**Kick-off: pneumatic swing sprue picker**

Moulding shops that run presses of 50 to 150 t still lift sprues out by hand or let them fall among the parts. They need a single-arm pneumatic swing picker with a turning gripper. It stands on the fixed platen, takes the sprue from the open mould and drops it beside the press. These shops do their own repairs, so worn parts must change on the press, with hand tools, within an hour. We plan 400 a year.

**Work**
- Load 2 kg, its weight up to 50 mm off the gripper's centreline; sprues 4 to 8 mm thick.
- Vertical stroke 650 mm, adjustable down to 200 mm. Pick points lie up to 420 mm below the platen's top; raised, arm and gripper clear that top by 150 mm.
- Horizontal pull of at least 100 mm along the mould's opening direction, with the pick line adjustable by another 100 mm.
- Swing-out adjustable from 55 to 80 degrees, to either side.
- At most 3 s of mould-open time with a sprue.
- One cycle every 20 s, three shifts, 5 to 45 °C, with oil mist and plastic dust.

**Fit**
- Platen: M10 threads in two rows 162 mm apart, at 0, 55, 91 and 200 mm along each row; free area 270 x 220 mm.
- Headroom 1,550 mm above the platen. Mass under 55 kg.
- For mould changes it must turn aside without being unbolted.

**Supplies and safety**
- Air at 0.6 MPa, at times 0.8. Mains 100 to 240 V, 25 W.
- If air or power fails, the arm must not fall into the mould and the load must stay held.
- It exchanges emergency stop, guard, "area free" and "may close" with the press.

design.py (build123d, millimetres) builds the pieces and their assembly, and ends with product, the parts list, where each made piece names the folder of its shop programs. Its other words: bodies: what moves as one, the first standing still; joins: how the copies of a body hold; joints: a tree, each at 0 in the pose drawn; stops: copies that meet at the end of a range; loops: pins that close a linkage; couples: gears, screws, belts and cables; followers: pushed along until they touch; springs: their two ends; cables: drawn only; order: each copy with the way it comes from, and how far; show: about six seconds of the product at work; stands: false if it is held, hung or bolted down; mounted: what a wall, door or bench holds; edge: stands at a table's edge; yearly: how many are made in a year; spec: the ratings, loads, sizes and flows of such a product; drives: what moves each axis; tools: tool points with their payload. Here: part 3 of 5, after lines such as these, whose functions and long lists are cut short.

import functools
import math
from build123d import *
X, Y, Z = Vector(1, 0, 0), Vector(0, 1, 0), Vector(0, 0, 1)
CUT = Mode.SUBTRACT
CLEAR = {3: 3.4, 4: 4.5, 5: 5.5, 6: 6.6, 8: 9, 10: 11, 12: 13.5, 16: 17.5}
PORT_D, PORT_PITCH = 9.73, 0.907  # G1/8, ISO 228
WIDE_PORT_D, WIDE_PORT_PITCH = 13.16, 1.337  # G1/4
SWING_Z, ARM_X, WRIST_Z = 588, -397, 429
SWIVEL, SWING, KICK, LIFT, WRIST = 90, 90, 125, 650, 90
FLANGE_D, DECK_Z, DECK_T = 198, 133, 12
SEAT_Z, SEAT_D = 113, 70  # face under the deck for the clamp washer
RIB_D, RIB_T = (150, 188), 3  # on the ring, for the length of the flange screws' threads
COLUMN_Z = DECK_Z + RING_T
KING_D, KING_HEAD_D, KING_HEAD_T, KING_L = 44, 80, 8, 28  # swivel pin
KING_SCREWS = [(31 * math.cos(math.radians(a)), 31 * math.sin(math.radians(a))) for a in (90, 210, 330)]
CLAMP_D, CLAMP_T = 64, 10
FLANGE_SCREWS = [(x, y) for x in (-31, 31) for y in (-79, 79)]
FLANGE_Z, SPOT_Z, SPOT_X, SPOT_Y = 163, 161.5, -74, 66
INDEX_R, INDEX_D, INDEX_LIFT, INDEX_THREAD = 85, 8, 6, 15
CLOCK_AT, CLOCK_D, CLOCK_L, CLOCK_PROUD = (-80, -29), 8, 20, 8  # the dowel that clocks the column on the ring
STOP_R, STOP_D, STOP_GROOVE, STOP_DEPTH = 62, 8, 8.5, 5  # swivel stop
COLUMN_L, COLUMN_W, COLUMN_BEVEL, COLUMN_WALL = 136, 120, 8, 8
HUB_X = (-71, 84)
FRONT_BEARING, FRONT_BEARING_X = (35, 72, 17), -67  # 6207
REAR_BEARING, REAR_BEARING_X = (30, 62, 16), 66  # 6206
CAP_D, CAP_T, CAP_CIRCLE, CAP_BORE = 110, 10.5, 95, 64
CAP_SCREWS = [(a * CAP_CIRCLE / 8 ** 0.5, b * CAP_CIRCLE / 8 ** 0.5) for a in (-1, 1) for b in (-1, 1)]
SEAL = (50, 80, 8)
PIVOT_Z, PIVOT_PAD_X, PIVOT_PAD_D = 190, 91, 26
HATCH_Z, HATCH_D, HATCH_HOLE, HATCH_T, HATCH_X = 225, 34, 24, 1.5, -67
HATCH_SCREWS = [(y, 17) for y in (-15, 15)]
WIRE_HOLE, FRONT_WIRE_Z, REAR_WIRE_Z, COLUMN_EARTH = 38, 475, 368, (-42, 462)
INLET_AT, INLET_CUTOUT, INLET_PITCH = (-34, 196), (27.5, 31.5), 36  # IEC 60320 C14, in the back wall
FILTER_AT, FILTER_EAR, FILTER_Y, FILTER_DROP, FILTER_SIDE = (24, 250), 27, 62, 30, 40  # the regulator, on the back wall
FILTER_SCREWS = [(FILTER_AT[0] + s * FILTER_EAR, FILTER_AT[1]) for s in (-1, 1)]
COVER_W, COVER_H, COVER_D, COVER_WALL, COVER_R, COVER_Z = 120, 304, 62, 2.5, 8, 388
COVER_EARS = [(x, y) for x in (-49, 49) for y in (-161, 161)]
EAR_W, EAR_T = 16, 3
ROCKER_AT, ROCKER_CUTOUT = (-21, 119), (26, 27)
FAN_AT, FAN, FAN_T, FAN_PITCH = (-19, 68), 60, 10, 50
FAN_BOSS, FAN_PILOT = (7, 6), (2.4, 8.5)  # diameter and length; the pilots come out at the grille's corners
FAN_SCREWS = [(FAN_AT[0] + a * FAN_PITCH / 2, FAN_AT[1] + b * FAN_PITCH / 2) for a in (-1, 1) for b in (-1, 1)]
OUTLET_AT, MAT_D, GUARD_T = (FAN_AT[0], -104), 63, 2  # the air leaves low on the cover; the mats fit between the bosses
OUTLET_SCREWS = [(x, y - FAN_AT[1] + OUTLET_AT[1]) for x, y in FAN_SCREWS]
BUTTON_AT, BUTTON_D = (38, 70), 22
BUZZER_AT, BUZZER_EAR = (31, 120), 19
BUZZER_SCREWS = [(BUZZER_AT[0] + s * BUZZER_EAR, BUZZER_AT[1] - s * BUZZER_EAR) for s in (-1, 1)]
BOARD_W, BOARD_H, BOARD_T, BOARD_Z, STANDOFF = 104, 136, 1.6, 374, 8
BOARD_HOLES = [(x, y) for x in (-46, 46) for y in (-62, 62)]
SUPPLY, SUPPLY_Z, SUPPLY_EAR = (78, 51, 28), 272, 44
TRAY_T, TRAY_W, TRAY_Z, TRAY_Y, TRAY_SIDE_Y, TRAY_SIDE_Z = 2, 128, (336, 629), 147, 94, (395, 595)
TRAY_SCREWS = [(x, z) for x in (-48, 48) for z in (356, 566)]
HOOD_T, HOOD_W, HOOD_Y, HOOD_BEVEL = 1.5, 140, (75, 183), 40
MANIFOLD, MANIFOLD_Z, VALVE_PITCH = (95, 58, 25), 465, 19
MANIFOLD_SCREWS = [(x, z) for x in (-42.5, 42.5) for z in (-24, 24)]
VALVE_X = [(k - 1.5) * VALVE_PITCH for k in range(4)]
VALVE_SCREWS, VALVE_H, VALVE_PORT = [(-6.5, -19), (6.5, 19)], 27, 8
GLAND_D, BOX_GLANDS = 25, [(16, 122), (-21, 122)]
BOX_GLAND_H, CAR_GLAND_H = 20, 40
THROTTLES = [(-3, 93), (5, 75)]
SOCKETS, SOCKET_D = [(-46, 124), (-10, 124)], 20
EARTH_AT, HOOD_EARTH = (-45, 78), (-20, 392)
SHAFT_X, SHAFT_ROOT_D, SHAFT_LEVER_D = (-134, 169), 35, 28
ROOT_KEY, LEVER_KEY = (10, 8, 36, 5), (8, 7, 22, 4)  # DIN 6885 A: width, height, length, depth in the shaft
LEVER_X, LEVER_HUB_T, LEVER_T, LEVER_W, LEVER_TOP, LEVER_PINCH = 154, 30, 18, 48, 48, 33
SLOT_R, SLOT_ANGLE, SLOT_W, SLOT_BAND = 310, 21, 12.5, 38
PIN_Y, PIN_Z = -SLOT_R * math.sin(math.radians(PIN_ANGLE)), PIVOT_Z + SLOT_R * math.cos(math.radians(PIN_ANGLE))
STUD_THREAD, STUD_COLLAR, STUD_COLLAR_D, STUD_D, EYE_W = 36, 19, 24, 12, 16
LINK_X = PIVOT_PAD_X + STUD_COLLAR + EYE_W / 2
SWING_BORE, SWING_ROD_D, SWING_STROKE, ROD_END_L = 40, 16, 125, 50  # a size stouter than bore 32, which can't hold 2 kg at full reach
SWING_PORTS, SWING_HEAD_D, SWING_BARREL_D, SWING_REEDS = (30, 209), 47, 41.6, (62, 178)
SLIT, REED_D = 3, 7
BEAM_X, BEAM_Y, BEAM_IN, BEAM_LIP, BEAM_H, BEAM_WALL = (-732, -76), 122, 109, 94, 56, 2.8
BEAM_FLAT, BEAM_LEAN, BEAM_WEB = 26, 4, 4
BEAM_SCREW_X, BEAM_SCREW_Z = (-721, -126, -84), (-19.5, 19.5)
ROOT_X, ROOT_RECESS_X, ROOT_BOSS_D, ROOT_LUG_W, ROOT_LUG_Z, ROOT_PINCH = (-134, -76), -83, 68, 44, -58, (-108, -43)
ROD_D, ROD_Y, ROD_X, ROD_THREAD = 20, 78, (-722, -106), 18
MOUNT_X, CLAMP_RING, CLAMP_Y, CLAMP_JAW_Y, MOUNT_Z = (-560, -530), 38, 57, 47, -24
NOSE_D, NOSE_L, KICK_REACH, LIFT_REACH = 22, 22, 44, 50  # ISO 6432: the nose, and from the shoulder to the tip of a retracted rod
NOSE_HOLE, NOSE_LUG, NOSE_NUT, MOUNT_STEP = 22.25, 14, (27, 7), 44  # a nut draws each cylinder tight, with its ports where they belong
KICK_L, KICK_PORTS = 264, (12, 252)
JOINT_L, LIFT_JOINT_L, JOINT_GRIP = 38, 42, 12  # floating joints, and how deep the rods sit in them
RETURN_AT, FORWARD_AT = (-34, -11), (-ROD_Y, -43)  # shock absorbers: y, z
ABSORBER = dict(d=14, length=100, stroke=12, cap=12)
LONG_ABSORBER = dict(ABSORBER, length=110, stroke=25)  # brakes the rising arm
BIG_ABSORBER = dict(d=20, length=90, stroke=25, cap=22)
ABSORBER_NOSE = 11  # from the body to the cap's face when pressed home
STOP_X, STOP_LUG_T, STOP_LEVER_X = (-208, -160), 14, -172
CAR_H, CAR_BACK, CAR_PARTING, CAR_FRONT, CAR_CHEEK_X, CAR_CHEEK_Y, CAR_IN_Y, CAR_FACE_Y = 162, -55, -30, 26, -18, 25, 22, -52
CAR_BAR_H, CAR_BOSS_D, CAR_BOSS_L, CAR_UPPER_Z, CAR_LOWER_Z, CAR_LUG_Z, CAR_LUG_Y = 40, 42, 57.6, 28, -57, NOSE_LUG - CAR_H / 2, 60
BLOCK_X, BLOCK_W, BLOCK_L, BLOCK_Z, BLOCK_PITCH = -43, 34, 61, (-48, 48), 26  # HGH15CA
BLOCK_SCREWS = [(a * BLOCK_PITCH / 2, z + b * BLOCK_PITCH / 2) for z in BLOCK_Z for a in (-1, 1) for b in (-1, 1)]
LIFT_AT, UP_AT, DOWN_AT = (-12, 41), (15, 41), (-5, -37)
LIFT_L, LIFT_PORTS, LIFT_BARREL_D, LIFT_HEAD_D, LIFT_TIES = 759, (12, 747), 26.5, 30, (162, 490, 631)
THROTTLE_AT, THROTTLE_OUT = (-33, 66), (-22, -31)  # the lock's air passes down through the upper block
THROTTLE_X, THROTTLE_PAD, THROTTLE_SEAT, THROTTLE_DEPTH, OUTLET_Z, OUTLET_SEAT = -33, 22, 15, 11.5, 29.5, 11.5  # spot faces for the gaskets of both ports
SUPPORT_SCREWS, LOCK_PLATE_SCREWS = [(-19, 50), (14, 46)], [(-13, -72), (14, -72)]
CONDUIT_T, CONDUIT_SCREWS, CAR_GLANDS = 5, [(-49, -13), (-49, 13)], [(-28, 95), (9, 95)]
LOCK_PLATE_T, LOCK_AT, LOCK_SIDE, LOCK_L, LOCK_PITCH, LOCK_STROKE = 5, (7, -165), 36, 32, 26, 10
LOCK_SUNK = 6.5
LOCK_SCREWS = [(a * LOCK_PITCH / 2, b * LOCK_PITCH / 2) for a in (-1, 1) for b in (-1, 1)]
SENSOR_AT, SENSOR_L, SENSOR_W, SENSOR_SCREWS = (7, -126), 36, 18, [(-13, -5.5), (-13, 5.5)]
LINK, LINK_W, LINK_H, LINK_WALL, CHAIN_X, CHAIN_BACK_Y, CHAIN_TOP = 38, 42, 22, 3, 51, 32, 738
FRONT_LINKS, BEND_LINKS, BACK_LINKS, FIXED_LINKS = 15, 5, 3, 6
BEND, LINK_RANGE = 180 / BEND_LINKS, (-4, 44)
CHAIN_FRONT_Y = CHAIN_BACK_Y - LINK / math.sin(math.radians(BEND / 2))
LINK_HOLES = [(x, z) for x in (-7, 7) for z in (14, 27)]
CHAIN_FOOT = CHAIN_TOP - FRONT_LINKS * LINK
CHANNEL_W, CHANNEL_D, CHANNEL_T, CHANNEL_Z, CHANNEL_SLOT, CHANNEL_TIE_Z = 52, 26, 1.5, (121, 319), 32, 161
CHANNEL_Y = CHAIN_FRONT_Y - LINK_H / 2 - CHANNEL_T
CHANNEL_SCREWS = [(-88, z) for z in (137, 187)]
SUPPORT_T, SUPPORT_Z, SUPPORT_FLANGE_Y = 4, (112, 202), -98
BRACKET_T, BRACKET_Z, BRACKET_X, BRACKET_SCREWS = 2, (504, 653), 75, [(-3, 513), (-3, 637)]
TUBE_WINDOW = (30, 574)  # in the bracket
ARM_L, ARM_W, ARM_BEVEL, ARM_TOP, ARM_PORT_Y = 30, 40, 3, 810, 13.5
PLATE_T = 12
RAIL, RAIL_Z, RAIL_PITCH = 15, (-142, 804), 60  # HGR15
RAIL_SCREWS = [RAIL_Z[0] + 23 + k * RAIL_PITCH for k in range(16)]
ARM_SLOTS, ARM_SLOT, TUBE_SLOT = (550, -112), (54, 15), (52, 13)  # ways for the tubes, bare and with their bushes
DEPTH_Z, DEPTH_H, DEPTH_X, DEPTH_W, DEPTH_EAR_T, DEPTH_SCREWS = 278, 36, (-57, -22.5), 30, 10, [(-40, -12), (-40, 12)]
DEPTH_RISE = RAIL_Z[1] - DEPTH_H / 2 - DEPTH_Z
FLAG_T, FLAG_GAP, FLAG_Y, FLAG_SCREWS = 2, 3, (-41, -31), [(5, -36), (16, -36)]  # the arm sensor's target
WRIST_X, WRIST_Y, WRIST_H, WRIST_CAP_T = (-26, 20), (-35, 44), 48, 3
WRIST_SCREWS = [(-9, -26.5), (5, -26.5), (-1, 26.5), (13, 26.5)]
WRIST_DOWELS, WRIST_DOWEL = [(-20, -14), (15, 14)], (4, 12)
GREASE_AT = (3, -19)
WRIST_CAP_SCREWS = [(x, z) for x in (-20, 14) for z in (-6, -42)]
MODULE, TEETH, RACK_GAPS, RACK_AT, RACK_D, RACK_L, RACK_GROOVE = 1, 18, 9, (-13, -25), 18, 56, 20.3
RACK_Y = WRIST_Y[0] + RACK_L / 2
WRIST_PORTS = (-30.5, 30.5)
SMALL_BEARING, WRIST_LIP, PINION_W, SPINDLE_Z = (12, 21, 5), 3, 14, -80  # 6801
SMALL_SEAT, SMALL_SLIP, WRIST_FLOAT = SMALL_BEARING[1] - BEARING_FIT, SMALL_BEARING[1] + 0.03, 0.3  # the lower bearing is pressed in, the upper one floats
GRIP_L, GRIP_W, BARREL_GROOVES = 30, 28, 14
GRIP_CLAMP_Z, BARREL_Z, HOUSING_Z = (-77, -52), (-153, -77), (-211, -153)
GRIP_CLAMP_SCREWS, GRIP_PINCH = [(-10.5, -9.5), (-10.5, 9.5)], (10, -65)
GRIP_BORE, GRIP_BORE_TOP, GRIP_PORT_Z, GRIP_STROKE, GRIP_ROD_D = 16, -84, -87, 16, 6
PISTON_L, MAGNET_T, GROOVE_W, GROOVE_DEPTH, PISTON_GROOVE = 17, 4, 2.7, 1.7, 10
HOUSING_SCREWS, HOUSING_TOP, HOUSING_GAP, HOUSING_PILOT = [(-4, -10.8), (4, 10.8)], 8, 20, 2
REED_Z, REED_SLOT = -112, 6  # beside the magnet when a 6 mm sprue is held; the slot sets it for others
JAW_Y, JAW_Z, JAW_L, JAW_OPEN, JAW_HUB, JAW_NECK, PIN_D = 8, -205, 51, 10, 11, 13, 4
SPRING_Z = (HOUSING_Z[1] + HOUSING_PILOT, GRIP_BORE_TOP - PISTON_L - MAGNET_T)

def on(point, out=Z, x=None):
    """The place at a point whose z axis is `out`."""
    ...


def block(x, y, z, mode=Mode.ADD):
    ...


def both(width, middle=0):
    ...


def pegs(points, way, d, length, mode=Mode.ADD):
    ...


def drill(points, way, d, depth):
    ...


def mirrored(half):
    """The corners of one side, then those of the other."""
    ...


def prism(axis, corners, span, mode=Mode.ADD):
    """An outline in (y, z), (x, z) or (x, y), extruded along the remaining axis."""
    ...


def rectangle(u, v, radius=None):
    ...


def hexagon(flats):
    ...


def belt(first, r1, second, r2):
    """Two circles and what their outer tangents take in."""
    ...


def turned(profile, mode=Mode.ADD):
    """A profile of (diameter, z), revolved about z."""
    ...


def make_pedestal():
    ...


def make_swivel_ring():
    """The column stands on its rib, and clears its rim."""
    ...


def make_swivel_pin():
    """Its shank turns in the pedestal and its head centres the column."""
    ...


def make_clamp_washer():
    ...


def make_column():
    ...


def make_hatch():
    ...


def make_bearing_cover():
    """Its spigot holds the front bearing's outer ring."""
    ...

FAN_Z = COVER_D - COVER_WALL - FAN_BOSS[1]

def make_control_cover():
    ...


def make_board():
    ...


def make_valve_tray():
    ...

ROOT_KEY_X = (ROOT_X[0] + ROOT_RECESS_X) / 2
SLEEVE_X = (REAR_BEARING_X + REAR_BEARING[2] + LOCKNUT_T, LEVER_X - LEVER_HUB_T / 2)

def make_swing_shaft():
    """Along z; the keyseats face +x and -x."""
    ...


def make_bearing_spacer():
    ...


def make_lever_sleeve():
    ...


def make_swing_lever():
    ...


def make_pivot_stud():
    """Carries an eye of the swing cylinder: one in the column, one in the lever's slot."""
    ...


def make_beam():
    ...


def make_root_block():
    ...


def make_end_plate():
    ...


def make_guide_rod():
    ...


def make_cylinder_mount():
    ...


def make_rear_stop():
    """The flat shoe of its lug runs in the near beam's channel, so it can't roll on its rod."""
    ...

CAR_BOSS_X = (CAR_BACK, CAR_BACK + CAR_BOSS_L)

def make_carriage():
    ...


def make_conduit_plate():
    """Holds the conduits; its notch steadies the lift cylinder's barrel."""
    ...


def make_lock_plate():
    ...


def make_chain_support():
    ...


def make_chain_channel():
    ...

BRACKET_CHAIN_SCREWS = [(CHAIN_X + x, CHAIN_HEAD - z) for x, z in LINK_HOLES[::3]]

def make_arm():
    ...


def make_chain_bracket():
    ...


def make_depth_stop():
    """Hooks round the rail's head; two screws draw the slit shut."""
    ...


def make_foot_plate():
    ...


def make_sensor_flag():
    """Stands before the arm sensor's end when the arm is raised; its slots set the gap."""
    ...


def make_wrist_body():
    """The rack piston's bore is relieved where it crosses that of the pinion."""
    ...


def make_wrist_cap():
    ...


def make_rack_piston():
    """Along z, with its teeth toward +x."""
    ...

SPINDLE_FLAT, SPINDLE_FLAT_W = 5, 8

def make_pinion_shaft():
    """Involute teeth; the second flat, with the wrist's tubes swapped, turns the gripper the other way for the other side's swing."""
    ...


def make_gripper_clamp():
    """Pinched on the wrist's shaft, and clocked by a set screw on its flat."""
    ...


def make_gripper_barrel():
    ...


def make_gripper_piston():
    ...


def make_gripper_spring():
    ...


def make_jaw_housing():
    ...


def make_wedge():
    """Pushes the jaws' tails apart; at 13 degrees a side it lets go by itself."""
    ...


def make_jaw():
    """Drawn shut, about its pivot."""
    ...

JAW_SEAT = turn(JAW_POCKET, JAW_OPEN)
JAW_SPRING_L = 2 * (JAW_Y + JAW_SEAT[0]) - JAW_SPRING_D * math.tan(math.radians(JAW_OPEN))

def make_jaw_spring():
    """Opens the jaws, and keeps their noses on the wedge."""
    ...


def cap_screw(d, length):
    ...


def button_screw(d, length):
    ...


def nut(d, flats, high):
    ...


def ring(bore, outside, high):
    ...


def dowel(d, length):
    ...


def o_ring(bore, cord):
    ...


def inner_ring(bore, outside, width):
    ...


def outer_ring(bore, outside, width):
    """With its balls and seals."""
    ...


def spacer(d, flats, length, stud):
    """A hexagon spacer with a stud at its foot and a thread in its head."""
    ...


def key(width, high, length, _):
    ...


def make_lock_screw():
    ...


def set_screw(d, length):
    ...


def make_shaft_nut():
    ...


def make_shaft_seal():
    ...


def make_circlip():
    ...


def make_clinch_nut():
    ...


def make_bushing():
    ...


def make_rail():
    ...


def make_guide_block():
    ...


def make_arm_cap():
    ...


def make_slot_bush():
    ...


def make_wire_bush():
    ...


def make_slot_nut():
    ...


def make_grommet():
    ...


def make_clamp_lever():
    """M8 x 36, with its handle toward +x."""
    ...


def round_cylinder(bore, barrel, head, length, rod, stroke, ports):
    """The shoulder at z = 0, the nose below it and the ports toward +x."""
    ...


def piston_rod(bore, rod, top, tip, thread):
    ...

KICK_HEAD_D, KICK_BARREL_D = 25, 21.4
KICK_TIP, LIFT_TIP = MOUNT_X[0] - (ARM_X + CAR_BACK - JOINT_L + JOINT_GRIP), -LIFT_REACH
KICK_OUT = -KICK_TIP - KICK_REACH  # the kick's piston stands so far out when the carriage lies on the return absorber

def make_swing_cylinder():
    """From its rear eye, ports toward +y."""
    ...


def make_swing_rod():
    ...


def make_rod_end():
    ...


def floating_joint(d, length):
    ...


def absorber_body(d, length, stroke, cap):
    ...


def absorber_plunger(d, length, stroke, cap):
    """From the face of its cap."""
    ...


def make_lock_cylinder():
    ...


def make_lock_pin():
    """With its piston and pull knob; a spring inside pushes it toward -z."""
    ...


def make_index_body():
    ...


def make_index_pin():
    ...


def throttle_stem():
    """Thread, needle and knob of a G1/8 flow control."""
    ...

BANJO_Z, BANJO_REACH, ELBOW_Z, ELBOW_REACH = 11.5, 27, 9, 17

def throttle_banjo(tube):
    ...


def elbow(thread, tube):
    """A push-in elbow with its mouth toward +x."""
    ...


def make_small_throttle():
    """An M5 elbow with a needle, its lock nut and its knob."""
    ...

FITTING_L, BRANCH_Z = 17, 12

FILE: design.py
def make_straight_fitting():
    with BuildPart() as part:
        prism("z", hexagon(9.6), (0, 6))
        turned([(0, -4), (5, -4), (5, 0), (9.4, 0), (9.4, FITTING_L), (0, FITTING_L)])
        turned([(0, -4), (2.5, -4), (2.5, 3), (6.1, 3), (6.1, FITTING_L), (0, FITTING_L)], CUT)
    return part.part


def make_bulkhead():
    """A tee: one mouth along z and one toward +x."""
    with BuildPart() as part:
        prism("z", hexagon(14), (0, 6.5))
        pegs([(0, 0, 6.5)], Z, 12, BRANCH_Z + ELBOW_REACH - 6.5)
        pegs([(0, 0, BRANCH_Z)], X, 10.5, ELBOW_REACH)
        drill([(0, 0, 0)], Z, PORT_D, 6)
        drill([(0, 0, 0)], Z, 6.1, BRANCH_Z + ELBOW_REACH)
        drill([(0, 0, BRANCH_Z)], X, 6.1, ELBOW_REACH)
    return part.part


def make_silencer():
    with BuildPart() as part:
        prism("z", hexagon(12), (0, 4))
        turned([(5, -6), (PORT_D, -6), (PORT_D, 0), (11, 0), (11, 4), (8, 14), (0, 14), (0, 0), (5, 0)])
    return part.part


def make_pressure_switch():
    with BuildPart() as part:
        pegs([(0, 0, 0)], -Z, PORT_D, 5)
        prism("z", rectangle(both(26), both(18), 2), (0, 17))
    return part.part


LOCK_FEED = -43.2
MANIFOLD_PORTS = [(1, 0), (1, -14.5), (1, 14.5), (-1, 0)]  # supply, two exhausts, pressure switch: end and place


def make_manifold():
    length, width, high = MANIFOLD
    with BuildPart() as part:
        block(both(length), both(width), (0, high))
        drill([(x, y, 0) for x, y in MANIFOLD_SCREWS], Z, CLEAR[4], high)
        drill([(x + u, v, high) for x in VALVE_X for u, v in VALVE_SCREWS], -Z, 3, 6)
        drill([(LOCK_FEED, 0, high)], -Z, 5, high / 2)
        for end, y in MANIFOLD_PORTS:
            drill([(end * length / 2, y, high / 2)], -X * end, PORT_D, 8)
            drill([(end * length / 2, y, high / 2)], -X * end, 6, length - 8)
            drill([(x, y, high) for x in VALVE_X], -Z, 4, high / 2)
    return part.part


@functools.cache
def valve(tube, outlets=2):
    """A valve with a coil at each end and push-in outlets; a single outlet lies toward -y."""
    places = both(2 * VALVE_PORT)[:outlets]
    with BuildPart() as part:
        block(both(18), both(56), (0, VALVE_H))
        for way in (-1, 1):
            block(both(17.6), sorted((28 * way, 42 * way)), (1, VALVE_H - 1))
            block(both(17), sorted((42 * way, 70 * way)), (2, VALVE_H - 3))
            block(both(15), sorted((48 * way, 64 * way)), (VALVE_H - 3, VALVE_H + 14))
        pegs([(0, y, VALVE_H) for y in places], Z, tube + 5, 14)
        drill([(0, y, VALVE_H + 14) for y in places], -Z, tube + 0.1, 16)
        drill([(x, y, 0) for x, y in VALVE_SCREWS], Z, 3.3, VALVE_H)
    return part.part


def make_filter_regulator():
    """From its bracket's holes; a push-in inlet toward -x, a G1/4 outlet toward +x."""
    half, inlet = FILTER_SIDE / 2, (-FILTER_SIDE / 2 - 18, FILTER_Y, -FILTER_DROP)
    top = half - FILTER_DROP
    with BuildPart() as part:
        block(both(2 * FILTER_EAR + 14), (0, 2), (top, 8))
        block(both(FILTER_SIDE + 4), (0, FILTER_Y + half), (top, top + 2))
        prism("z", rectangle(both(FILTER_SIDE), both(FILTER_SIDE, FILTER_Y), 4), both(FILTER_SIDE, -FILTER_DROP))
        for d, z in ((30, (top, 22)), (36, (-118, top - FILTER_SIDE)), (10, (-130, -118))):  # knob, bowl and drain
            pegs([(0, FILTER_Y, z[0])], Z, d, z[1] - z[0])
        pegs([(0, FILTER_Y + half, -FILTER_DROP)], Y, 38, 16)
        pegs([inlet], X, 16, 18)
        drill([inlet], X, 8.1, FILTER_SIDE + 18)
        drill([(half, FILTER_Y, -FILTER_DROP)], -X, WIDE_PORT_D, 11)
        drill([(x, 0, 0) for x in both(2 * FILTER_EAR)], Y, CLEAR[5], 2)
    return part.part


DUMP_OUTLET, DUMP_PLUG = (32, 0, 28), (32, 0, 63)


def make_dump_valve():
    """From its swivel nipple; the push-in outlet and the coil's plug point toward +x, the silencer toward -y."""
    with BuildPart() as part:
        pegs([(0, 0, 0)], -Z, WIDE_PORT_D, 9)
        prism("z", hexagon(17), (0, 8))
        block(both(34), both(34), (8, 48))
        block(both(28), both(22), (48, 78))
        block((14, DUMP_PLUG[0]), both(16), both(16, DUMP_PLUG[2]))
        pegs([DUMP_OUTLET], -X, 14, 15)
        pegs([(0, -17, DUMP_OUTLET[2])], -Y, 14, 22)
        drill([(0, 0, -9)], Z, 8, DUMP_OUTLET[2] + 9)
        drill([DUMP_OUTLET], -X, 8.1, DUMP_OUTLET[0] + 5)
    return part.part


@functools.cache
def conduit_gland(high):
    with BuildPart() as part:
        turned([(20, -11), (GLAND_D, -11), (GLAND_D, 0), (31, 0), (31, 6), (29, 7), (31, 9), (31, high - 2), (29, high), (GLAND_D + 0.2, high), (GLAND_D + 0.2, 12), (20, 12)])
    return part.part


@functools.cache
def tube_tie(barrel, tube):
    """A cable tie round a barrel and the tube beside it, toward +x."""
    with BuildPart() as part:
        for more, mode in ((1.2, Mode.ADD), (0, CUT)):
            prism("z", belt((0, 0), barrel / 2 + more, ((barrel + tube) / 2 + 0.2, 0), tube / 2 + 0.2 + more), both(4.8), mode)
    return part.part


@functools.cache
def chain_link(end=False):
    """From its pins toward +z, closed on -y; it bends toward +y until its shoulders meet."""
    half, side, ear = LINK_H / 2, LINK_W / 2, LINK_H / 2 - LINK_WALL
    with BuildPart() as link:
        prism("x", [(-half, 0.5, 1), (0, 0.5), (half, 5), (half, LINK - 5), (0, LINK - 0.5), (-half, LINK - 0.5, 1)], both(LINK_W))
        block(both(LINK_W - 12), (-ear, ear), (0, LINK), CUT)
        for z in ((0, 8 if end else 12), (LINK - (6 if end else 12), LINK)):
            block(both(LINK_W - 12), (0, half), z, CUT)
        for way in (1, -1):
            drill([(way * side, 0, 0)], -X * way, 2 * ear + 0.4, 3.1)
            drill([(way * (side - 6), 0, LINK)], X * way, 2 * ear + 0.4, 3.1)
            pegs([(way * (side - 6), 0, 0)], X * way, 2 * ear - 0.2, 2.9)
            pegs([(way * (side - 6), 0, 0)], X * way, 6, 6)
            pegs([(way * side, 0, LINK)], -X * way, 2 * ear - 0.2, 2.9)
            drill([(way * side, 0, LINK)], -X * way, 6.3, 3)
        if end:  # pads with brass inserts
            for y in ((-ear, 2 - ear), (ear - 2, ear)):
                block(both(LINK_W - 18), y, (9, LINK - 7))
            drill([(x, -half, z) for x, z in LINK_HOLES], Y, 4, LINK_H)
    return link.part


# ---------------------------------------------------------------- electrical parts

def make_rocker_switch():
    wide, high = ROCKER_CUTOUT[0] - 0.3, ROCKER_CUTOUT[1] - 0.3
    with BuildPart() as part:
        prism("z", rectangle(both(30), both(31), 1.5), (0, 2.5))
        prism("x", [(-11, 2.5), (11, 2.5), (11, 8), (0, 4.5), (-11, 3.5)], both(21))
        prism("z", rectangle(both(wide), both(high), 1), (-20, 0))
        prism("x", mirrored([(high / 2, -10), (high / 2 + 0.6, -COVER_WALL - 0.05)]), both(8))
        with GridLocations(12, 12, 2, 2):
            with Locations((0, 0, -24)):
                Box(6.3, 0.8, 8)
    return part.part


def make_stop_button():
    with BuildPart() as part:
        turned([(0, -32), (19, -32), (19, -14), (BUTTON_D, -14), (BUTTON_D, 0), (25, 0), (25, 3), (23, 4), (23, 11, 6), (0, 12)])
    return part.part


def make_fan():
    with BuildPart() as part:
        prism("z", rectangle(both(FAN), both(FAN), 4), (0, FAN_T))
        drill([(0, 0, 0)], Z, FAN - 3, FAN_T)
        pegs([(0, 0, 1)], Z, 26, FAN_T - 1)
        with PolarLocations(20, 4):
            with Locations((0, 0, FAN_T - 1)):
                Box(19, 3, 2)
        with PolarLocations(19.5, 7):
            with Locations((0, 0, 4)):
                Box(15, 9, 1, rotation=(35, 0, 0))
        drill([(x - FAN_AT[0], y - FAN_AT[1], 0) for x, y in FAN_SCREWS], Z, CLEAR[3], FAN_T)
    return part.part


@functools.cache
def filter_mat():
    """Fills the room between a grille and the fan or guard behind it."""
    with BuildPart() as part:
        pegs([(0, 0, 0)], Z, MAT_D, FAN_BOSS[1])
    return part.part


def make_mat_guard():
    """A fan guard that holds the outlet's mat."""
    with BuildPart() as part:
        prism("z", rectangle(both(FAN), both(FAN), 4), (0, GUARD_T))
        drill([(0, 0, 0)], Z, FAN - 6, GUARD_T)
        block(both(FAN - 2), both(3), (0, GUARD_T))
        block(both(3), both(FAN - 2), (0, GUARD_T))
        drill([(x - OUTLET_AT[0], y - OUTLET_AT[1], 0) for x, y in OUTLET_SCREWS], Z, CLEAR[3], GUARD_T)
    return part.part


def make_buzzer():
    with BuildPart() as part:
        with BuildSketch():
            SlotCenterToCenter(2 * math.sqrt(2) * BUZZER_EAR, 8, rotation=45)
        extrude(amount=2)
        pegs([(0, 0, 0)], Z, 32, 15)
        drill([(s * BUZZER_EAR, s * BUZZER_EAR, 0) for s in (-1, 1)], Z, CLEAR[3], 2)
    return part.part


def make_power_supply():
    length, width, high = SUPPLY
    with BuildPart() as part:
        block(both(length), both(width), (0, high))
        block(both(2 * SUPPLY_EAR + 9), both(14), (0, 1))
        block(both(length - 8), (-width / 2, 12 - width / 2), (14, high), CUT)
        drill([(x, 0, 0) for x in both(2 * SUPPLY_EAR)], Z, CLEAR[3], 1)
    return part.part


@functools.cache
def socket():
    """A keyed round socket, its mouth toward +z."""
    with BuildPart() as part:
        turned([(0, -16), (15, -16), (15, -10), (SOCKET_D, -10), (SOCKET_D, 0), (27, 0), (27, 3), (22, 3), (22, 15), (18, 15), (18, 5), (0, 5)])
        block((7.5, 9.5), both(2), (5, 14))
    return part.part


def make_mains_inlet():
    wide, high = INLET_CUTOUT[0] - 0.5, INLET_CUTOUT[1] - 0.5
    with BuildPart() as part:
        prism("z", rectangle(both(INLET_PITCH + 8), both(high + 4), 4), (0, 3))
        prism("z", rectangle(both(wide), both(high), 3), (-22, 0))
        prism("z", mirrored([(12, -3), (12, 8), (7, 13)]), (-14, 3), CUT)
        block(both(22), (-14, -6), (3, 4))  # the fuse's drawer
        with Locations((-7, 3, -8), (7, 3, -8), (0, 7, -8)):
            Box(2, 4, 13)
        drill([(x, 0, 0) for x in both(INLET_PITCH)], Z, CLEAR[3], 3)
    return part.part


def make_arm_sensor():
    """It senses at its +x end."""
    with BuildPart() as part:
        prism("z", rectangle(both(SENSOR_L), both(SENSOR_W), 1.5), (0, SENSOR_W))
        block((-SENSOR_L / 2, -8), both(SENSOR_W), (SENSOR_W - 2.5, SENSOR_W), CUT)
        drill([(x, y, 0) for x, y in SENSOR_SCREWS], Z, 3.3, SENSOR_W)
    return part.part


def make_grip_switch():
    with BuildPart() as part:
        block(both(26), (4, 11), (0, 6))
        block(both(REED_SLOT + 9), (-4, 4), (0, 3.5))
        with BuildSketch():
            SlotCenterToCenter(REED_SLOT, 3.3)
        extrude(amount=4, mode=CUT)
    return part.part


@functools.cache
def barrel_switch():
    with BuildPart() as part:
        pegs([(SWING_BARREL_D / 2 + REED_D / 2, 0, -12)], Z, REED_D, 24)
    return part.part

# ---------------------------------------------------------------- places

HUB, CAR, FOOT = Pos(0, 0, SWING_Z), Pos(ARM_X, 0, SWING_Z), Pos(ARM_X, 0, WRIST_Z)
FRONT, BACK, TRAY_FACE = -COLUMN_W / 2, COLUMN_W / 2, COLUMN_W / 2 + TRAY_T
COVER, BOARD = on((0, FRONT, COVER_Z), -Y, X), on((0, FRONT, BOARD_Z), -Y, X)
VALVES = on((0, TRAY_FACE, MANIFOLD_Z), Y, X)
SWING_WAY = Vector(0, PIN_Y, PIN_Z - PIVOT_Z).normalized()
SWING_CYLINDER = on((LINK_X, 0, PIVOT_Z), SWING_WAY, X)
STUDS = [on((PIVOT_PAD_X, 0, PIVOT_Z), X, Z), on((LEVER_X - LEVER_T / 2, PIN_Y, PIN_Z), -X, Z)]
KICK_CYLINDER, LIFT_CYLINDER = HUB * on((MOUNT_X[0], 0, 0), -X, Z), CAR * on((*LIFT_AT, CAR_LUG_Z), Z, -X)
KICK_THROTTLES = [KICK_CYLINDER * on((KICK_HEAD_D / 2 + 1, 0, z), X, way) for z, way in zip(KICK_PORTS, (Z, -Z))]
LIFT_THROTTLES = [LIFT_CYLINDER * on((LIFT_HEAD_D / 2 + 1, 0, z), X, way) for z, way in zip(LIFT_PORTS, (-Y, -Z))]
LOCK_THROTTLE = CAR * on((THROTTLE_X, *THROTTLE_AT), -X, -Z)
SWING_THROTTLES = [on((x, y, TRAY_Z[1]), Z, X) for x, y in THROTTLES]
SWING_ELBOWS = [SWING_CYLINDER * on((0, SWING_HEAD_D / 2 + 1, z), Y, way) for z, way in zip(SWING_PORTS, (Z, -Z))]
WRIST_THROTTLES = [FOOT * on((WRIST_X[1], y, RACK_AT[1]), X, Z) for y in WRIST_PORTS]
FITTINGS = [CAR * on((*THROTTLE_OUT, OUTLET_Z), -Z, X), FOOT * on((GRIP_L / 2, 0, GRIP_PORT_Z), X, Z), VALVES * Pos(LOCK_FEED, 0, MANIFOLD[2]) * Rot(0, 0, 30)]
BULKHEADS = [place * on((0, 0, -TRAY_T), -Z, X) for place in SWING_THROTTLES]
LOCK = CAR * on((LOCK_AT[0], CAR_FACE_Y - LOCK_PLATE_T, LOCK_AT[1]), -Y, X)
LOCK_ELBOW = LOCK * on((-LOCK_SIDE / 2, 0, 7), -X, Y)
SENSOR = CAR * on((SENSOR_AT[0], CAR_FACE_Y - LOCK_PLATE_T, SENSOR_AT[1]), -Y, X)
GRIP_SWITCH = FOOT * on((-GRIP_L / 2, 9.5, REED_Z), -X, -Z)
MANIFOLD_ENDS = [VALVES * on((end * MANIFOLD[0] / 2, y, MANIFOLD[2] / 2), X * end, Z if end > 0 else Y) for end, y in MANIFOLD_PORTS]
FILTER, INLET = Pos(FILTER_AT[0], BACK, FILTER_AT[1]), on((INLET_AT[0], BACK, INLET_AT[1]), Y, -X)
DUMP = FILTER * on((FILTER_SIDE / 2, FILTER_Y, -FILTER_DROP), X, Z)
BUNDLE_TIES = [on((-432, -80, 639), (1, -0.2, 0.2)), on((-351, -87, 690), (0.45, -0.06, 1))]
FORWARD = CAR * on((STOP_X[0] - 8 - KICK - ABSORBER_NOSE - ARM_X, *FORWARD_AT), X)
RETURN = HUB * on((ARM_X + CAR_BACK - ABSORBER_NOSE, *RETURN_AT), X)
UP = FOOT * on((*UP_AT, PLATE_T + ABSORBER_NOSE), -Z)
DOWN = CAR * Pos(*DOWN_AT, DEPTH_Z - DEPTH_EAR_T / 2 + DEPTH_RISE - LIFT - ABSORBER_NOSE)
RACK = FOOT * on((RACK_AT[0], RACK_Y, RACK_AT[1]), Y, X)
DEPTH = CAR * Pos(0, 0, DEPTH_Z)
EARTHS = [on((COLUMN_EARTH[0], FRONT, COLUMN_EARTH[1]), -Y), Pos(*EARTH_AT, TRAY_Z[0] + TRAY_T), on((HOOD_EARTH[0], HOOD_Y[1] - HOOD_T, HOOD_EARTH[1]), -Y)]  # column, tray, cover
WRIST_BEARING_Z = (WRIST_LIP - WRIST_H, -SMALL_BEARING[2] - WRIST_FLOAT)
HEADINGS = [0] * FRONT_LINKS + [(k + 0.5) * BEND for k in range(BEND_LINKS)] + [180] * BACK_LINKS
CHAIN = [CAR * Pos(CHAIN_X, CHAIN_FRONT_Y + LINK * sum(math.sin(math.radians(a)) for a in HEADINGS[:k]), CHAIN_FOOT + LINK * sum(math.cos(math.radians(a)) for a in HEADINGS[:k]))
         * Rot(-heading, 0, 0) for k, heading in enumerate(HEADINGS)]

if __name__ == "__main__":
    stud, beam, rod, jaw, lever = make_pivot_stud(), make_beam(), make_guide_rod(), make_jaw(), make_clamp_lever()
    bushing, circlip, guide_block, silencer, bulkhead, clinch_nut = make_bushing(), make_circlip(), make_guide_block(), make_silencer(), make_bulkhead(), make_clinch_nut()
    absorber, plunger, fitting, slot_bush = absorber_body(**ABSORBER), absorber_plunger(**ABSORBER), make_straight_fitting(), make_slot_bush()
    small_throttle, wire_bush, grommet, earth_washer = make_small_throttle(), make_wire_bush(), make_grommet(), ring(4.3, 8, 0.5)
    eye, hatch = STUD_COLLAR + EYE_W + 0.2, on((HATCH_X, 0, HATCH_Z), -X, -Y)
    inside = COVER_D - COVER_WALL
    assembly = Compound(children=[
        Pos(0, 0, 0) * make_pedestal(),  # Pedestal-1
        Pos(0, 0, DECK_Z) * make_swivel_ring(),  # Swivel ring-1
        Pos(0, 0, COLUMN_Z) * make_swivel_pin(),  # Swivel pin-1
        *[Pos(x, y, COLUMN_Z + KING_HEAD_T) * cap_screw(6, 16) for x, y in KING_SCREWS],  # Swivel pin screw
        Pos(STOP_R, 0, COLUMN_Z - 14) * dowel(STOP_D, 14),  # Swivel stop-1
        Pos(*CLOCK_AT, COLUMN_Z + RIB_T + CLOCK_PROUD - CLOCK_L) * dowel(CLOCK_D, CLOCK_L),  # Column dowel-1
        Pos(0, 0, SEAT_Z - CLAMP_T) * make_clamp_washer(),  # Clamp washer-1
        on((0, 0, SEAT_Z - CLAMP_T), -Z) * make_lock_screw(),  # Lock screw-1
        Pos(0, 0, 0) * make_column(),  # Column-1
        *[Pos(x, y, SPOT_Z) * ring(12.2, 21, 2.5) for x, y in FLANGE_SCREWS],  # Flange washer
        *[Pos(x, y, SPOT_Z + 2.5) * cap_screw(12, 30) for x, y in FLANGE_SCREWS],  # Flange screw
        Pos(-INDEX_R, 0, SPOT_Z) * make_index_body(),  # Index plunger-1
        Pos(-INDEX_R, 0, SPOT_Z) * make_index_pin(),  # Index pin-1
        hatch * make_hatch(),  # Hatch-1
        *[hatch * Pos(x, y, HATCH_T) * button_screw(3, 8) for x, y in HATCH_SCREWS],  # Hatch screw

        HUB * on((0, 0, 0), X, Z) * make_swing_shaft(),  # Swing shaft-1
        HUB * on((FRONT_BEARING_X, 0, 0), X) * inner_ring(*FRONT_BEARING),  # Front bearing inner-1
        HUB * on((FRONT_BEARING_X, 0, 0), X) * outer_ring(*FRONT_BEARING),  # Front bearing outer-1
        HUB * on((FRONT_BEARING_X + FRONT_BEARING[2], 0, 0), X) * make_bearing_spacer(),  # Bearing spacer-1
        HUB * on((REAR_BEARING_X, 0, 0), X) * inner_ring(*REAR_BEARING),  # Rear bearing inner-1
        HUB * on((REAR_BEARING_X, 0, 0), X) * outer_ring(*REAR_BEARING),  # Rear bearing outer-1
        HUB * on((REAR_BEARING_X + REAR_BEARING[2], 0, 0), X, Z) * make_shaft_nut(),  # Shaft nut-1
        HUB * on((HUB_X[0], 0, 0), -X, Z) * make_bearing_cover(),  # Bearing cover-1

        *[HUB * on((HUB_X[0] - CAP_T + 5, y, z), -X) * cap_screw(5, 14) for y, z in CAP_SCREWS],  # Bearing cover screw
        HUB * on((HUB_X[0] - CAP_T + SEAL[2], 0, 0), -X) * make_shaft_seal(),  # Shaft seal-1
        HUB * on((SLEEVE_X[0], 0, 0), X) * make_lever_sleeve(),  # Lever sleeve-1
        HUB * on((LEVER_X, 0, LEVER_KEY[3] - SHAFT_LEVER_D / 2), -Z, X) * key(*LEVER_KEY),  # Lever key-1
        HUB * Pos(LEVER_X, 0, 0) * make_swing_lever(),  # Swing lever-1
        HUB * on((LEVER_X, 9 - LEVER_W / 2, LEVER_PINCH), -Y) * cap_screw(8, 35),  # Lever screw-1
        *[place * stud for place in STUDS],  # Pivot stud
        *[place * Pos(0, 0, eye) * ring(8.4, 16, 1.6) for place in STUDS],  # Eye washer
        *[place * Pos(0, 0, eye + 1.6) * cap_screw(8, 12) for place in STUDS],  # Eye screw
        on((LEVER_X + LEVER_T / 2, PIN_Y, PIN_Z), X) * ring(13, 24, 2.5),  # Slot washer-1
        on((LEVER_X + LEVER_T / 2 + 2.5, PIN_Y, PIN_Z), X) * make_slot_nut(),  # Slot nut-1
        SWING_CYLINDER * make_swing_cylinder(),  # Swing cylinder-1
        SWING_CYLINDER * make_swing_rod(),  # Swing rod-1
        SWING_CYLINDER * Pos(0, 0, SLOT_R - ROD_END_L - 6) * nut(12, 18, 6),  # Swing rod nut-1
        SWING_CYLINDER * Pos(0, 0, SLOT_R) * make_rod_end(),  # Rod end-1
        *[place * elbow(PORT_D, 6) for place in SWING_ELBOWS],  # Swing elbow
        *[SWING_CYLINDER * Pos(0, 0, z) * Rot(0, 0, 45) * barrel_switch() for z in SWING_REEDS],  # Swing switch
        *[SWING_CYLINDER * Pos(0, 0, z) * Rot(0, 0, 45) * tube_tie(SWING_BARREL_D, REED_D - 0.4) for z in SWING_REEDS],  # Switch tie

        HUB * on((ROOT_KEY_X, 0, SHAFT_ROOT_D / 2 - ROOT_KEY[3]), Z, X) * key(*ROOT_KEY),  # Root key-1
        HUB * make_root_block(),  # Root block-1
        HUB * on((ROOT_PINCH[0], 7 - ROOT_LUG_W / 2, ROOT_PINCH[1]), -Y) * cap_screw(10, 35),  # Root screw-1
        *[HUB * on((ROD_X[0], y, 0), X) * rod for y in both(2 * ROD_Y)],  # Guide rod
        *[HUB * on((ROOT_X[1] - 15, y, 0), X) * cap_screw(8, 30) for y in both(2 * ROD_Y)],  # Inner rod screw
        HUB * make_end_plate(),  # End plate-1
        *[HUB * on((BEAM_X[0], y, 0), -X) * cap_screw(8, 25) for y in both(2 * ROD_Y)],  # Outer rod screw
        *[HUB * Rot(a, 0, 0) * beam for a in (180, 0)],  # Beam
        *[HUB * on((x, way * (BEAM_IN + BEAM_WEB), z), Y * way) * cap_screw(5, 14) for way in (-1, 1) for x in BEAM_SCREW_X for z in BEAM_SCREW_Z],  # Beam screw
        HUB * make_rear_stop(),  # Rear stop-1
        HUB * on((STOP_X[0], *FORWARD_AT), -X) * cap_screw(8, 12),  # Striker-1
        HUB * make_cylinder_mount(),  # Cylinder mount-1
        *[HUB * Pos(x, y, CLAMP_RING / 2) * Rot(0, 0, a) * lever for x, y, a in ((STOP_LEVER_X, -CLAMP_Y, 0), (sum(MOUNT_X) / 2, -CLAMP_Y, 180), (sum(MOUNT_X) / 2, CLAMP_Y, 80))],  # Clamp lever
        KICK_CYLINDER * round_cylinder(20, KICK_BARREL_D, KICK_HEAD_D, KICK_L, 8, 175, KICK_PORTS),  # Kick cylinder-1
        KICK_CYLINDER * piston_rod(20, 8, KICK_L - 28 - KICK_OUT, KICK_TIP, 8),  # Kick rod-1
        HUB * on((MOUNT_X[0] + NOSE_LUG, 0, 0), X, Z) * nut(NOSE_D, *NOSE_NUT),  # Kick nose nut-1
        CAR * on((CAR_BACK - JOINT_L, 0, 0), -X) * nut(8, 13, 4),  # Kick rod nut-1
        CAR * on((CAR_BACK, 0, 0), -X) * floating_joint(8, JOINT_L),  # Floating joint-1
        *[place * throttle_stem() for place in KICK_THROTTLES],  # Kick throttle
        *[place * throttle_banjo(6) for place in KICK_THROTTLES],  # Kick banjo
        KICK_CYLINDER * Pos(0, 0, 198) * tube_tie(KICK_BARREL_D, 6),  # Kick tie-1
        RETURN * absorber,  # Return absorber-1
        RETURN * Pos(0, 0, ABSORBER_NOSE) * plunger,  # Return plunger-1
        HUB * on((MOUNT_X[1], *RETURN_AT), X, Y) * nut(14, 19, 6),  # Return absorber nut-1

        CAR * make_carriage(),  # Carriage-1
        *[CAR * on((sum(CAR_BOSS_X) / 2, y, 0), X) * bushing for y in both(2 * ROD_Y)],  # Ball bushing
        *[CAR * on((x, y, 0), way, Z) * circlip for x, way in zip(CAR_BOSS_X, (-X, X)) for y in both(2 * ROD_Y)],  # Circlip
        *[CAR * Pos(0, 0, z) * guide_block for z in BLOCK_Z],  # Guide block
        *[CAR * on((CAR_BACK + 4.5, y, z), -X) * cap_screw(4, 12) for y, z in BLOCK_SCREWS],  # Block screw
        FORWARD * absorber,  # Forward absorber-1
        FORWARD * Pos(0, 0, ABSORBER_NOSE + ABSORBER["stroke"]) * plunger,  # Forward plunger-1
        CAR * on((CAR_BOSS_X[1], *FORWARD_AT), X, Y) * nut(14, 19, 6),  # Forward absorber nut-1
        UP * absorber_body(**LONG_ABSORBER),  # Up absorber-1
        UP * Pos(0, 0, ABSORBER_NOSE) * absorber_plunger(**LONG_ABSORBER),  # Up plunger-1
        CAR * on((*UP_AT, -CAR_H / 2), -Z, Y) * nut(14, 19, 6),  # Up absorber nut-1
        DOWN * absorber_body(**BIG_ABSORBER),  # Down absorber-1
        DOWN * Pos(0, 0, ABSORBER_NOSE + BIG_ABSORBER["stroke"]) * absorber_plunger(**BIG_ABSORBER),  # Down plunger-1
        CAR * Pos(*DOWN_AT, CAR_H / 2) * nut(20, 26, 8),  # Down absorber nut-1
        LIFT_CYLINDER * round_cylinder(25, LIFT_BARREL_D, LIFT_HEAD_D, LIFT_L, 10, LIFT, LIFT_PORTS),  # Lift cylinder-1
        LIFT_CYLINDER * piston_rod(25, 10, LIFT_L - 28, LIFT_TIP, 10),  # Lift rod-1
        CAR * on((*LIFT_AT, -CAR_H / 2), -Z, Y) * nut(NOSE_D, *NOSE_NUT),  # Lift nose nut-1
        FOOT * Pos(*LIFT_AT, PLATE_T) * floating_joint(10, LIFT_JOINT_L),  # Lift floating joint-1
        FOOT * Pos(*LIFT_AT, PLATE_T + LIFT_JOINT_L) * nut(10, 16, 5),  # Lift rod nut-1
        *[place * throttle_stem() for place in LIFT_THROTTLES],  # Lift throttle
        *[place * throttle_banjo(8) for place in LIFT_THROTTLES],  # Lift banjo
        *[LIFT_CYLINDER * Pos(0, 0, z) * tube_tie(LIFT_BARREL_D, 8) for z in LIFT_TIES],  # Lift tie
        CAR * Pos(0, 0, CAR_H / 2) * make_conduit_plate(),  # Conduit plate-1
        *[CAR * Pos(x, y, CAR_H / 2 + CONDUIT_T) * cap_screw(5, 14) for x, y in CONDUIT_SCREWS],  # Conduit plate screw
        *[CAR * Pos(x, y, CAR_H / 2 + CONDUIT_T) * conduit_gland(CAR_GLAND_H) for x, y in CAR_GLANDS],  # Carriage gland
        *[CAR * on((x, y, CAR_H / 2), -Z, Y) * nut(GLAND_D, 31, 6) for x, y in CAR_GLANDS],  # Carriage gland nut
        CAR * Pos(*THROTTLE_OUT, CAR_H / 2 - 0.2) * set_screw(8, 6),  # Passage plug-1
        LOCK_THROTTLE * throttle_stem(),  # Lock throttle-1
        LOCK_THROTTLE * throttle_banjo(6),  # Lock banjo-1
        *[place * fitting for place in FITTINGS],  # Fitting
        CAR * make_lock_plate(),  # Lock plate-1
        *[CAR * on((x, CAR_FACE_Y - LOCK_PLATE_T, z), -Y) * button_screw(5, 12) for x, z in LOCK_PLATE_SCREWS],  # Lock plate screw
        LOCK * make_lock_cylinder(),  # Lock cylinder-1
        LOCK * make_lock_pin(),  # Lock pin-1
        *[LOCK * Pos(x, y, LOCK_L - LOCK_SUNK) * cap_screw(4, 30) for x, y in LOCK_SCREWS],  # Lock cylinder screw
        LOCK_ELBOW * elbow(5, 6),  # Lock elbow-1
        SENSOR * make_arm_sensor(),  # Arm sensor-1
        *[SENSOR * Pos(x, y, SENSOR_W - 2.5) * cap_screw(3, 20) for x, y in SENSOR_SCREWS],  # Sensor screw
        CAR * make_chain_support(),  # Chain support-1
        *[CAR * on((x, CAR_FACE_Y - SUPPORT_T, z), -Y) * button_screw(5, 12) for x, z in SUPPORT_SCREWS],  # Support screw
        CAR * make_chain_channel(),  # Chain channel-1
        *[CAR * on((CHAIN_X + CHANNEL_W / 2 - CHANNEL_T, y, z), -X) * clinch_nut for y, z in CHANNEL_SCREWS],  # Channel nut
        *[CAR * on((CHAIN_X + CHANNEL_W / 2 + SUPPORT_T, y, z), X) * button_screw(4, 8) for y, z in CHANNEL_SCREWS],  # Channel screw
        *[place * chain_link(True) for place in (CHAIN[0], CHAIN[-1])],  # Chain end
        *[place * chain_link() for place in CHAIN[1:-1]],  # Chain link
        *[CAR * on((CHAIN_X + x, CHANNEL_Y, CHAIN_FOOT + z), -Y) * button_screw(4, 6) for x, z in LINK_HOLES],  # Lower chain screw
        *[CAR * on((x, CHAIN_BACK_Y - LINK_H / 2 - BRACKET_T, z), -Y) * button_screw(4, 6) for x, z in BRACKET_CHAIN_SCREWS],  # Upper chain screw
        *[place * Pos(0, 0, -2.4) * ring(15.2, 17.6, 4.8) for place in BUNDLE_TIES],  # Bundle tie

        CAR * make_arm(),  # Arm-1
        CAR * Pos(0, 0, ARM_TOP) * make_arm_cap(),  # Arm cap-1
        *[CAR * on((ARM_L / 2, 0, z), X, Z) * slot_bush for z in ARM_SLOTS],  # Slot bush
        CAR * make_rail(),  # Rail-1
        *[CAR * on((-ARM_L / 2 - RAIL + 5.3, 0, z), -X) * cap_screw(4, 16) for z in RAIL_SCREWS],  # Rail screw
        CAR * make_chain_bracket(),  # Chain bracket-1
        *[CAR * on((ARM_L / 2 + BRACKET_T, y, z), X) * button_screw(4, 6) for y, z in BRACKET_SCREWS],  # Bracket screw
        CAR * on((TUBE_WINDOW[0], CHAIN_BACK_Y - LINK_H / 2 + 1, TUBE_WINDOW[1]), Y, Z) * slot_bush,  # Window bush-1
        DEPTH * make_depth_stop(),  # Depth stop-1
        *[DEPTH * on((x, -DEPTH_W / 2, z), -Y) * cap_screw(6, 30) for x, z in DEPTH_SCREWS],  # Depth stop screw
        FOOT * make_foot_plate(),  # Foot plate-1
        *[FOOT * on((0, y, 5.5), -Z) * cap_screw(5, 20) for y in both(2 * ARM_PORT_Y)],  # Foot plate screw
        FOOT * make_sensor_flag(),  # Sensor flag-1
        *[FOOT * Pos(x, y, PLATE_T + FLAG_T) * button_screw(4, 10) for x, y in FLAG_SCREWS],  # Flag screw

        FOOT * make_wrist_body(),  # Wrist body-1
        *[FOOT * Pos(x, y, PLATE_T - 4.5) * cap_screw(4, 16) for x, y in WRIST_SCREWS],  # Wrist screw
        *[FOOT * Pos(x, y, -WRIST_DOWEL[1] / 2) * dowel(*WRIST_DOWEL) for x, y in WRIST_DOWELS],  # Wrist dowel
        FOOT * on((WRIST_X[0], *GREASE_AT), -X) * button_screw(4, 4),  # Grease plug-1
        *[FOOT * Pos(0, 0, z) * inner_ring(*SMALL_BEARING) for z in WRIST_BEARING_Z],  # Wrist bearing inner
        *[FOOT * Pos(0, 0, z) * outer_ring(*SMALL_BEARING) for z in WRIST_BEARING_Z],  # Wrist bearing outer
        RACK * make_rack_piston(),  # Rack piston-1
        *[RACK * Pos(0, 0, z) * o_ring(14, 2) for z in both(2 * RACK_GROOVE)],  # Rack seal
        FOOT * make_pinion_shaft(),  # Pinion shaft-1
        FOOT * on((RACK_AT[0], WRIST_Y[0] + 0.58, RACK_AT[1]), Y) * o_ring(19, 1.5),  # Cap seal-1
        FOOT * Pos(0, WRIST_Y[0], 0) * make_wrist_cap(),  # Wrist cap-1
        *[FOOT * on((x, WRIST_Y[0] - WRIST_CAP_T, z), -Y) * button_screw(4, 12) for x, z in WRIST_CAP_SCREWS],  # Wrist cap screw
        *[place * small_throttle for place in WRIST_THROTTLES],  # Wrist throttle

        FOOT * make_gripper_clamp(),  # Gripper clamp-1
        FOOT * on((GRIP_PINCH[0], GRIP_W / 2 - 5, GRIP_PINCH[1]), Y) * cap_screw(4, 20),  # Gripper pinch screw-1
        FOOT * on((-SPINDLE_FLAT - 10, 0, GRIP_PINCH[1]), -X) * set_screw(5, 10),  # Gripper set screw-1
        *[FOOT * Pos(x, y, GRIP_CLAMP_Z[1] - 7) * cap_screw(3, 25) for x, y in GRIP_CLAMP_SCREWS],  # Barrel screw
        FOOT * make_gripper_barrel(),  # Gripper barrel-1
        GRIP_SWITCH * make_grip_switch(),  # Grip switch-1
        GRIP_SWITCH * Pos(0, 0, 3.5) * button_screw(3, 8),  # Grip switch screw-1
        FOOT * make_gripper_piston(),  # Gripper piston-1
        FOOT * Pos(0, 0, GRIP_BORE_TOP - PISTON_GROOVE) * o_ring(12, 2),  # Piston seal-1
        FOOT * Pos(0, 0, SPRING_Z[1]) * ring(6.1, 15, MAGNET_T),  # Piston magnet-1
        FOOT * Pos(0, 0, SPRING_Z[0]) * make_gripper_spring(),  # Gripper spring-1
        FOOT * make_jaw_housing(),  # Jaw housing-1
        *[FOOT * on((x, y, HOUSING_Z[1] - HOUSING_TOP), -Z) * cap_screw(3, 16) for x, y in HOUSING_SCREWS],  # Housing screw
        FOOT * make_wedge(),  # Wedge-1
        FOOT * on((0, -JAW_SPRING_L / 2, JAW_Z + JAW_SEAT[1]), Y) * make_jaw_spring(),  # Jaw spring-1
        *[FOOT * Rot(0, 0, a) * Pos(0, JAW_Y, JAW_Z) * Rot(JAW_OPEN, 0, 0) * jaw for a in (0, 180)],  # Jaw
        *[FOOT * on((-GRIP_L / 2, y, JAW_Z), X) * dowel(PIN_D, GRIP_L) for y in (JAW_Y, -JAW_Y)],  # Jaw pin

        *[BOARD * Pos(x, y, 0) * spacer(3, 5.5, STANDOFF, 6) for x, y in BOARD_HOLES],  # Standoff
        BOARD * Pos(0, 0, STANDOFF) * make_board(),  # Board-1
        *[BOARD * Pos(x, y, STANDOFF + BOARD_T) * button_screw(3, 6) for x, y in BOARD_HOLES],  # Board screw
        on((0, FRONT, SUPPLY_Z), -Y, X) * make_power_supply(),  # Power supply-1
        *[on((x, FRONT - 1, SUPPLY_Z), -Y) * button_screw(3, 8) for x in both(2 * SUPPLY_EAR)],  # Supply screw
        *[place * wire_bush for place in (on((0, FRONT, FRONT_WIRE_Z), -Y), on((0, TRAY_FACE, REAR_WIRE_Z), Y))],  # Wire bush
        *[place * earth_washer for place in EARTHS],  # Earth washer
        EARTHS[0] * Pos(0, 0, 0.5) * button_screw(4, 8),  # Earth screw-1
        *[place * Pos(0, 0, 0.5) * nut(4, 7, 3.2) for place in EARTHS[1:]],  # Earth nut
        COVER * make_control_cover(),  # Control cover-1
        *[COVER * Pos(x, y, EAR_T) * button_screw(5, 10) for x, y in COVER_EARS],  # Cover screw
        COVER * Pos(*ROCKER_AT, COVER_D) * make_rocker_switch(),  # Rocker switch-1
        COVER * Pos(*BUTTON_AT, COVER_D) * make_stop_button(),  # Stop button-1
        COVER * on((*BUTTON_AT, inside), -Z, Y) * nut(BUTTON_D, 26, 5),  # Button nut-1
        COVER * on((*FAN_AT, FAN_Z), -Z, X) * make_fan(),  # Fan-1
        *[COVER * on((x, y, FAN_Z - FAN_T), -Z) * button_screw(3, 16) for x, y in FAN_SCREWS],  # Fan screw
        *[COVER * Pos(x, y, FAN_Z) * filter_mat() for x, y in (FAN_AT, OUTLET_AT)],  # Filter mat
        COVER * on((*OUTLET_AT, FAN_Z), -Z, X) * make_mat_guard(),  # Mat guard-1
        *[COVER * on((x, y, FAN_Z - GUARD_T), -Z) * button_screw(3, 8) for x, y in OUTLET_SCREWS],  # Guard screw
        COVER * on((*BUZZER_AT, inside), -Z, X) * make_buzzer(),  # Buzzer-1
        *[COVER * Pos(x, y, COVER_D) * cap_screw(3, 8) for x, y in BUZZER_SCREWS],  # Buzzer screw
        *[COVER * on((x, y, inside - 2), -Z) * nut(3, 5.5, 2.4) for x, y in BUZZER_SCREWS],  # Buzzer nut

        Pos(0, 0, 0) * make_valve_tray(),  # Valve tray-1
        *[on((x, TRAY_FACE, z), Y) * button_screw(5, 10) for x, z in TRAY_SCREWS],  # Tray screw
        VALVES * make_manifold(),  # Manifold-1
        *[VALVES * Pos(x, y, MANIFOLD[2]) * cap_screw(4, 35) for x, y in MANIFOLD_SCREWS],  # Manifold screw
        VALVES * Pos(VALVE_X[0], 0, MANIFOLD[2]) * valve(8),  # Lift valve-1
        VALVES * Pos(VALVE_X[1], 0, MANIFOLD[2]) * valve(6),  # Kick valve-1
        VALVES * Pos(VALVE_X[2], 0, MANIFOLD[2]) * valve(6),  # Swing valve-1
        VALVES * Pos(VALVE_X[3], 0, MANIFOLD[2]) * valve(6, 1),  # Grip valve-1
        *[VALVES * Pos(x + u, v, MANIFOLD[2] + VALVE_H) * cap_screw(3, 32) for x in VALVE_X for u, v in VALVE_SCREWS],  # Valve screw
        MANIFOLD_ENDS[0] * elbow(PORT_D, 8),  # Supply elbow-1
        *[place * silencer for place in MANIFOLD_ENDS[1:3]],  # Silencer
        MANIFOLD_ENDS[3] * make_pressure_switch(),  # Pressure switch-1
        FILTER * make_filter_regulator(),  # Filter regulator-1
        *[on((x, BACK + 2, z), Y) * button_screw(5, 10) for x, z in FILTER_SCREWS],  # Filter screw
        DUMP * make_dump_valve(),  # Dump valve-1
        *[Pos(x, y, TRAY_Z[1]) * conduit_gland(BOX_GLAND_H) for x, y in BOX_GLANDS],  # Box gland
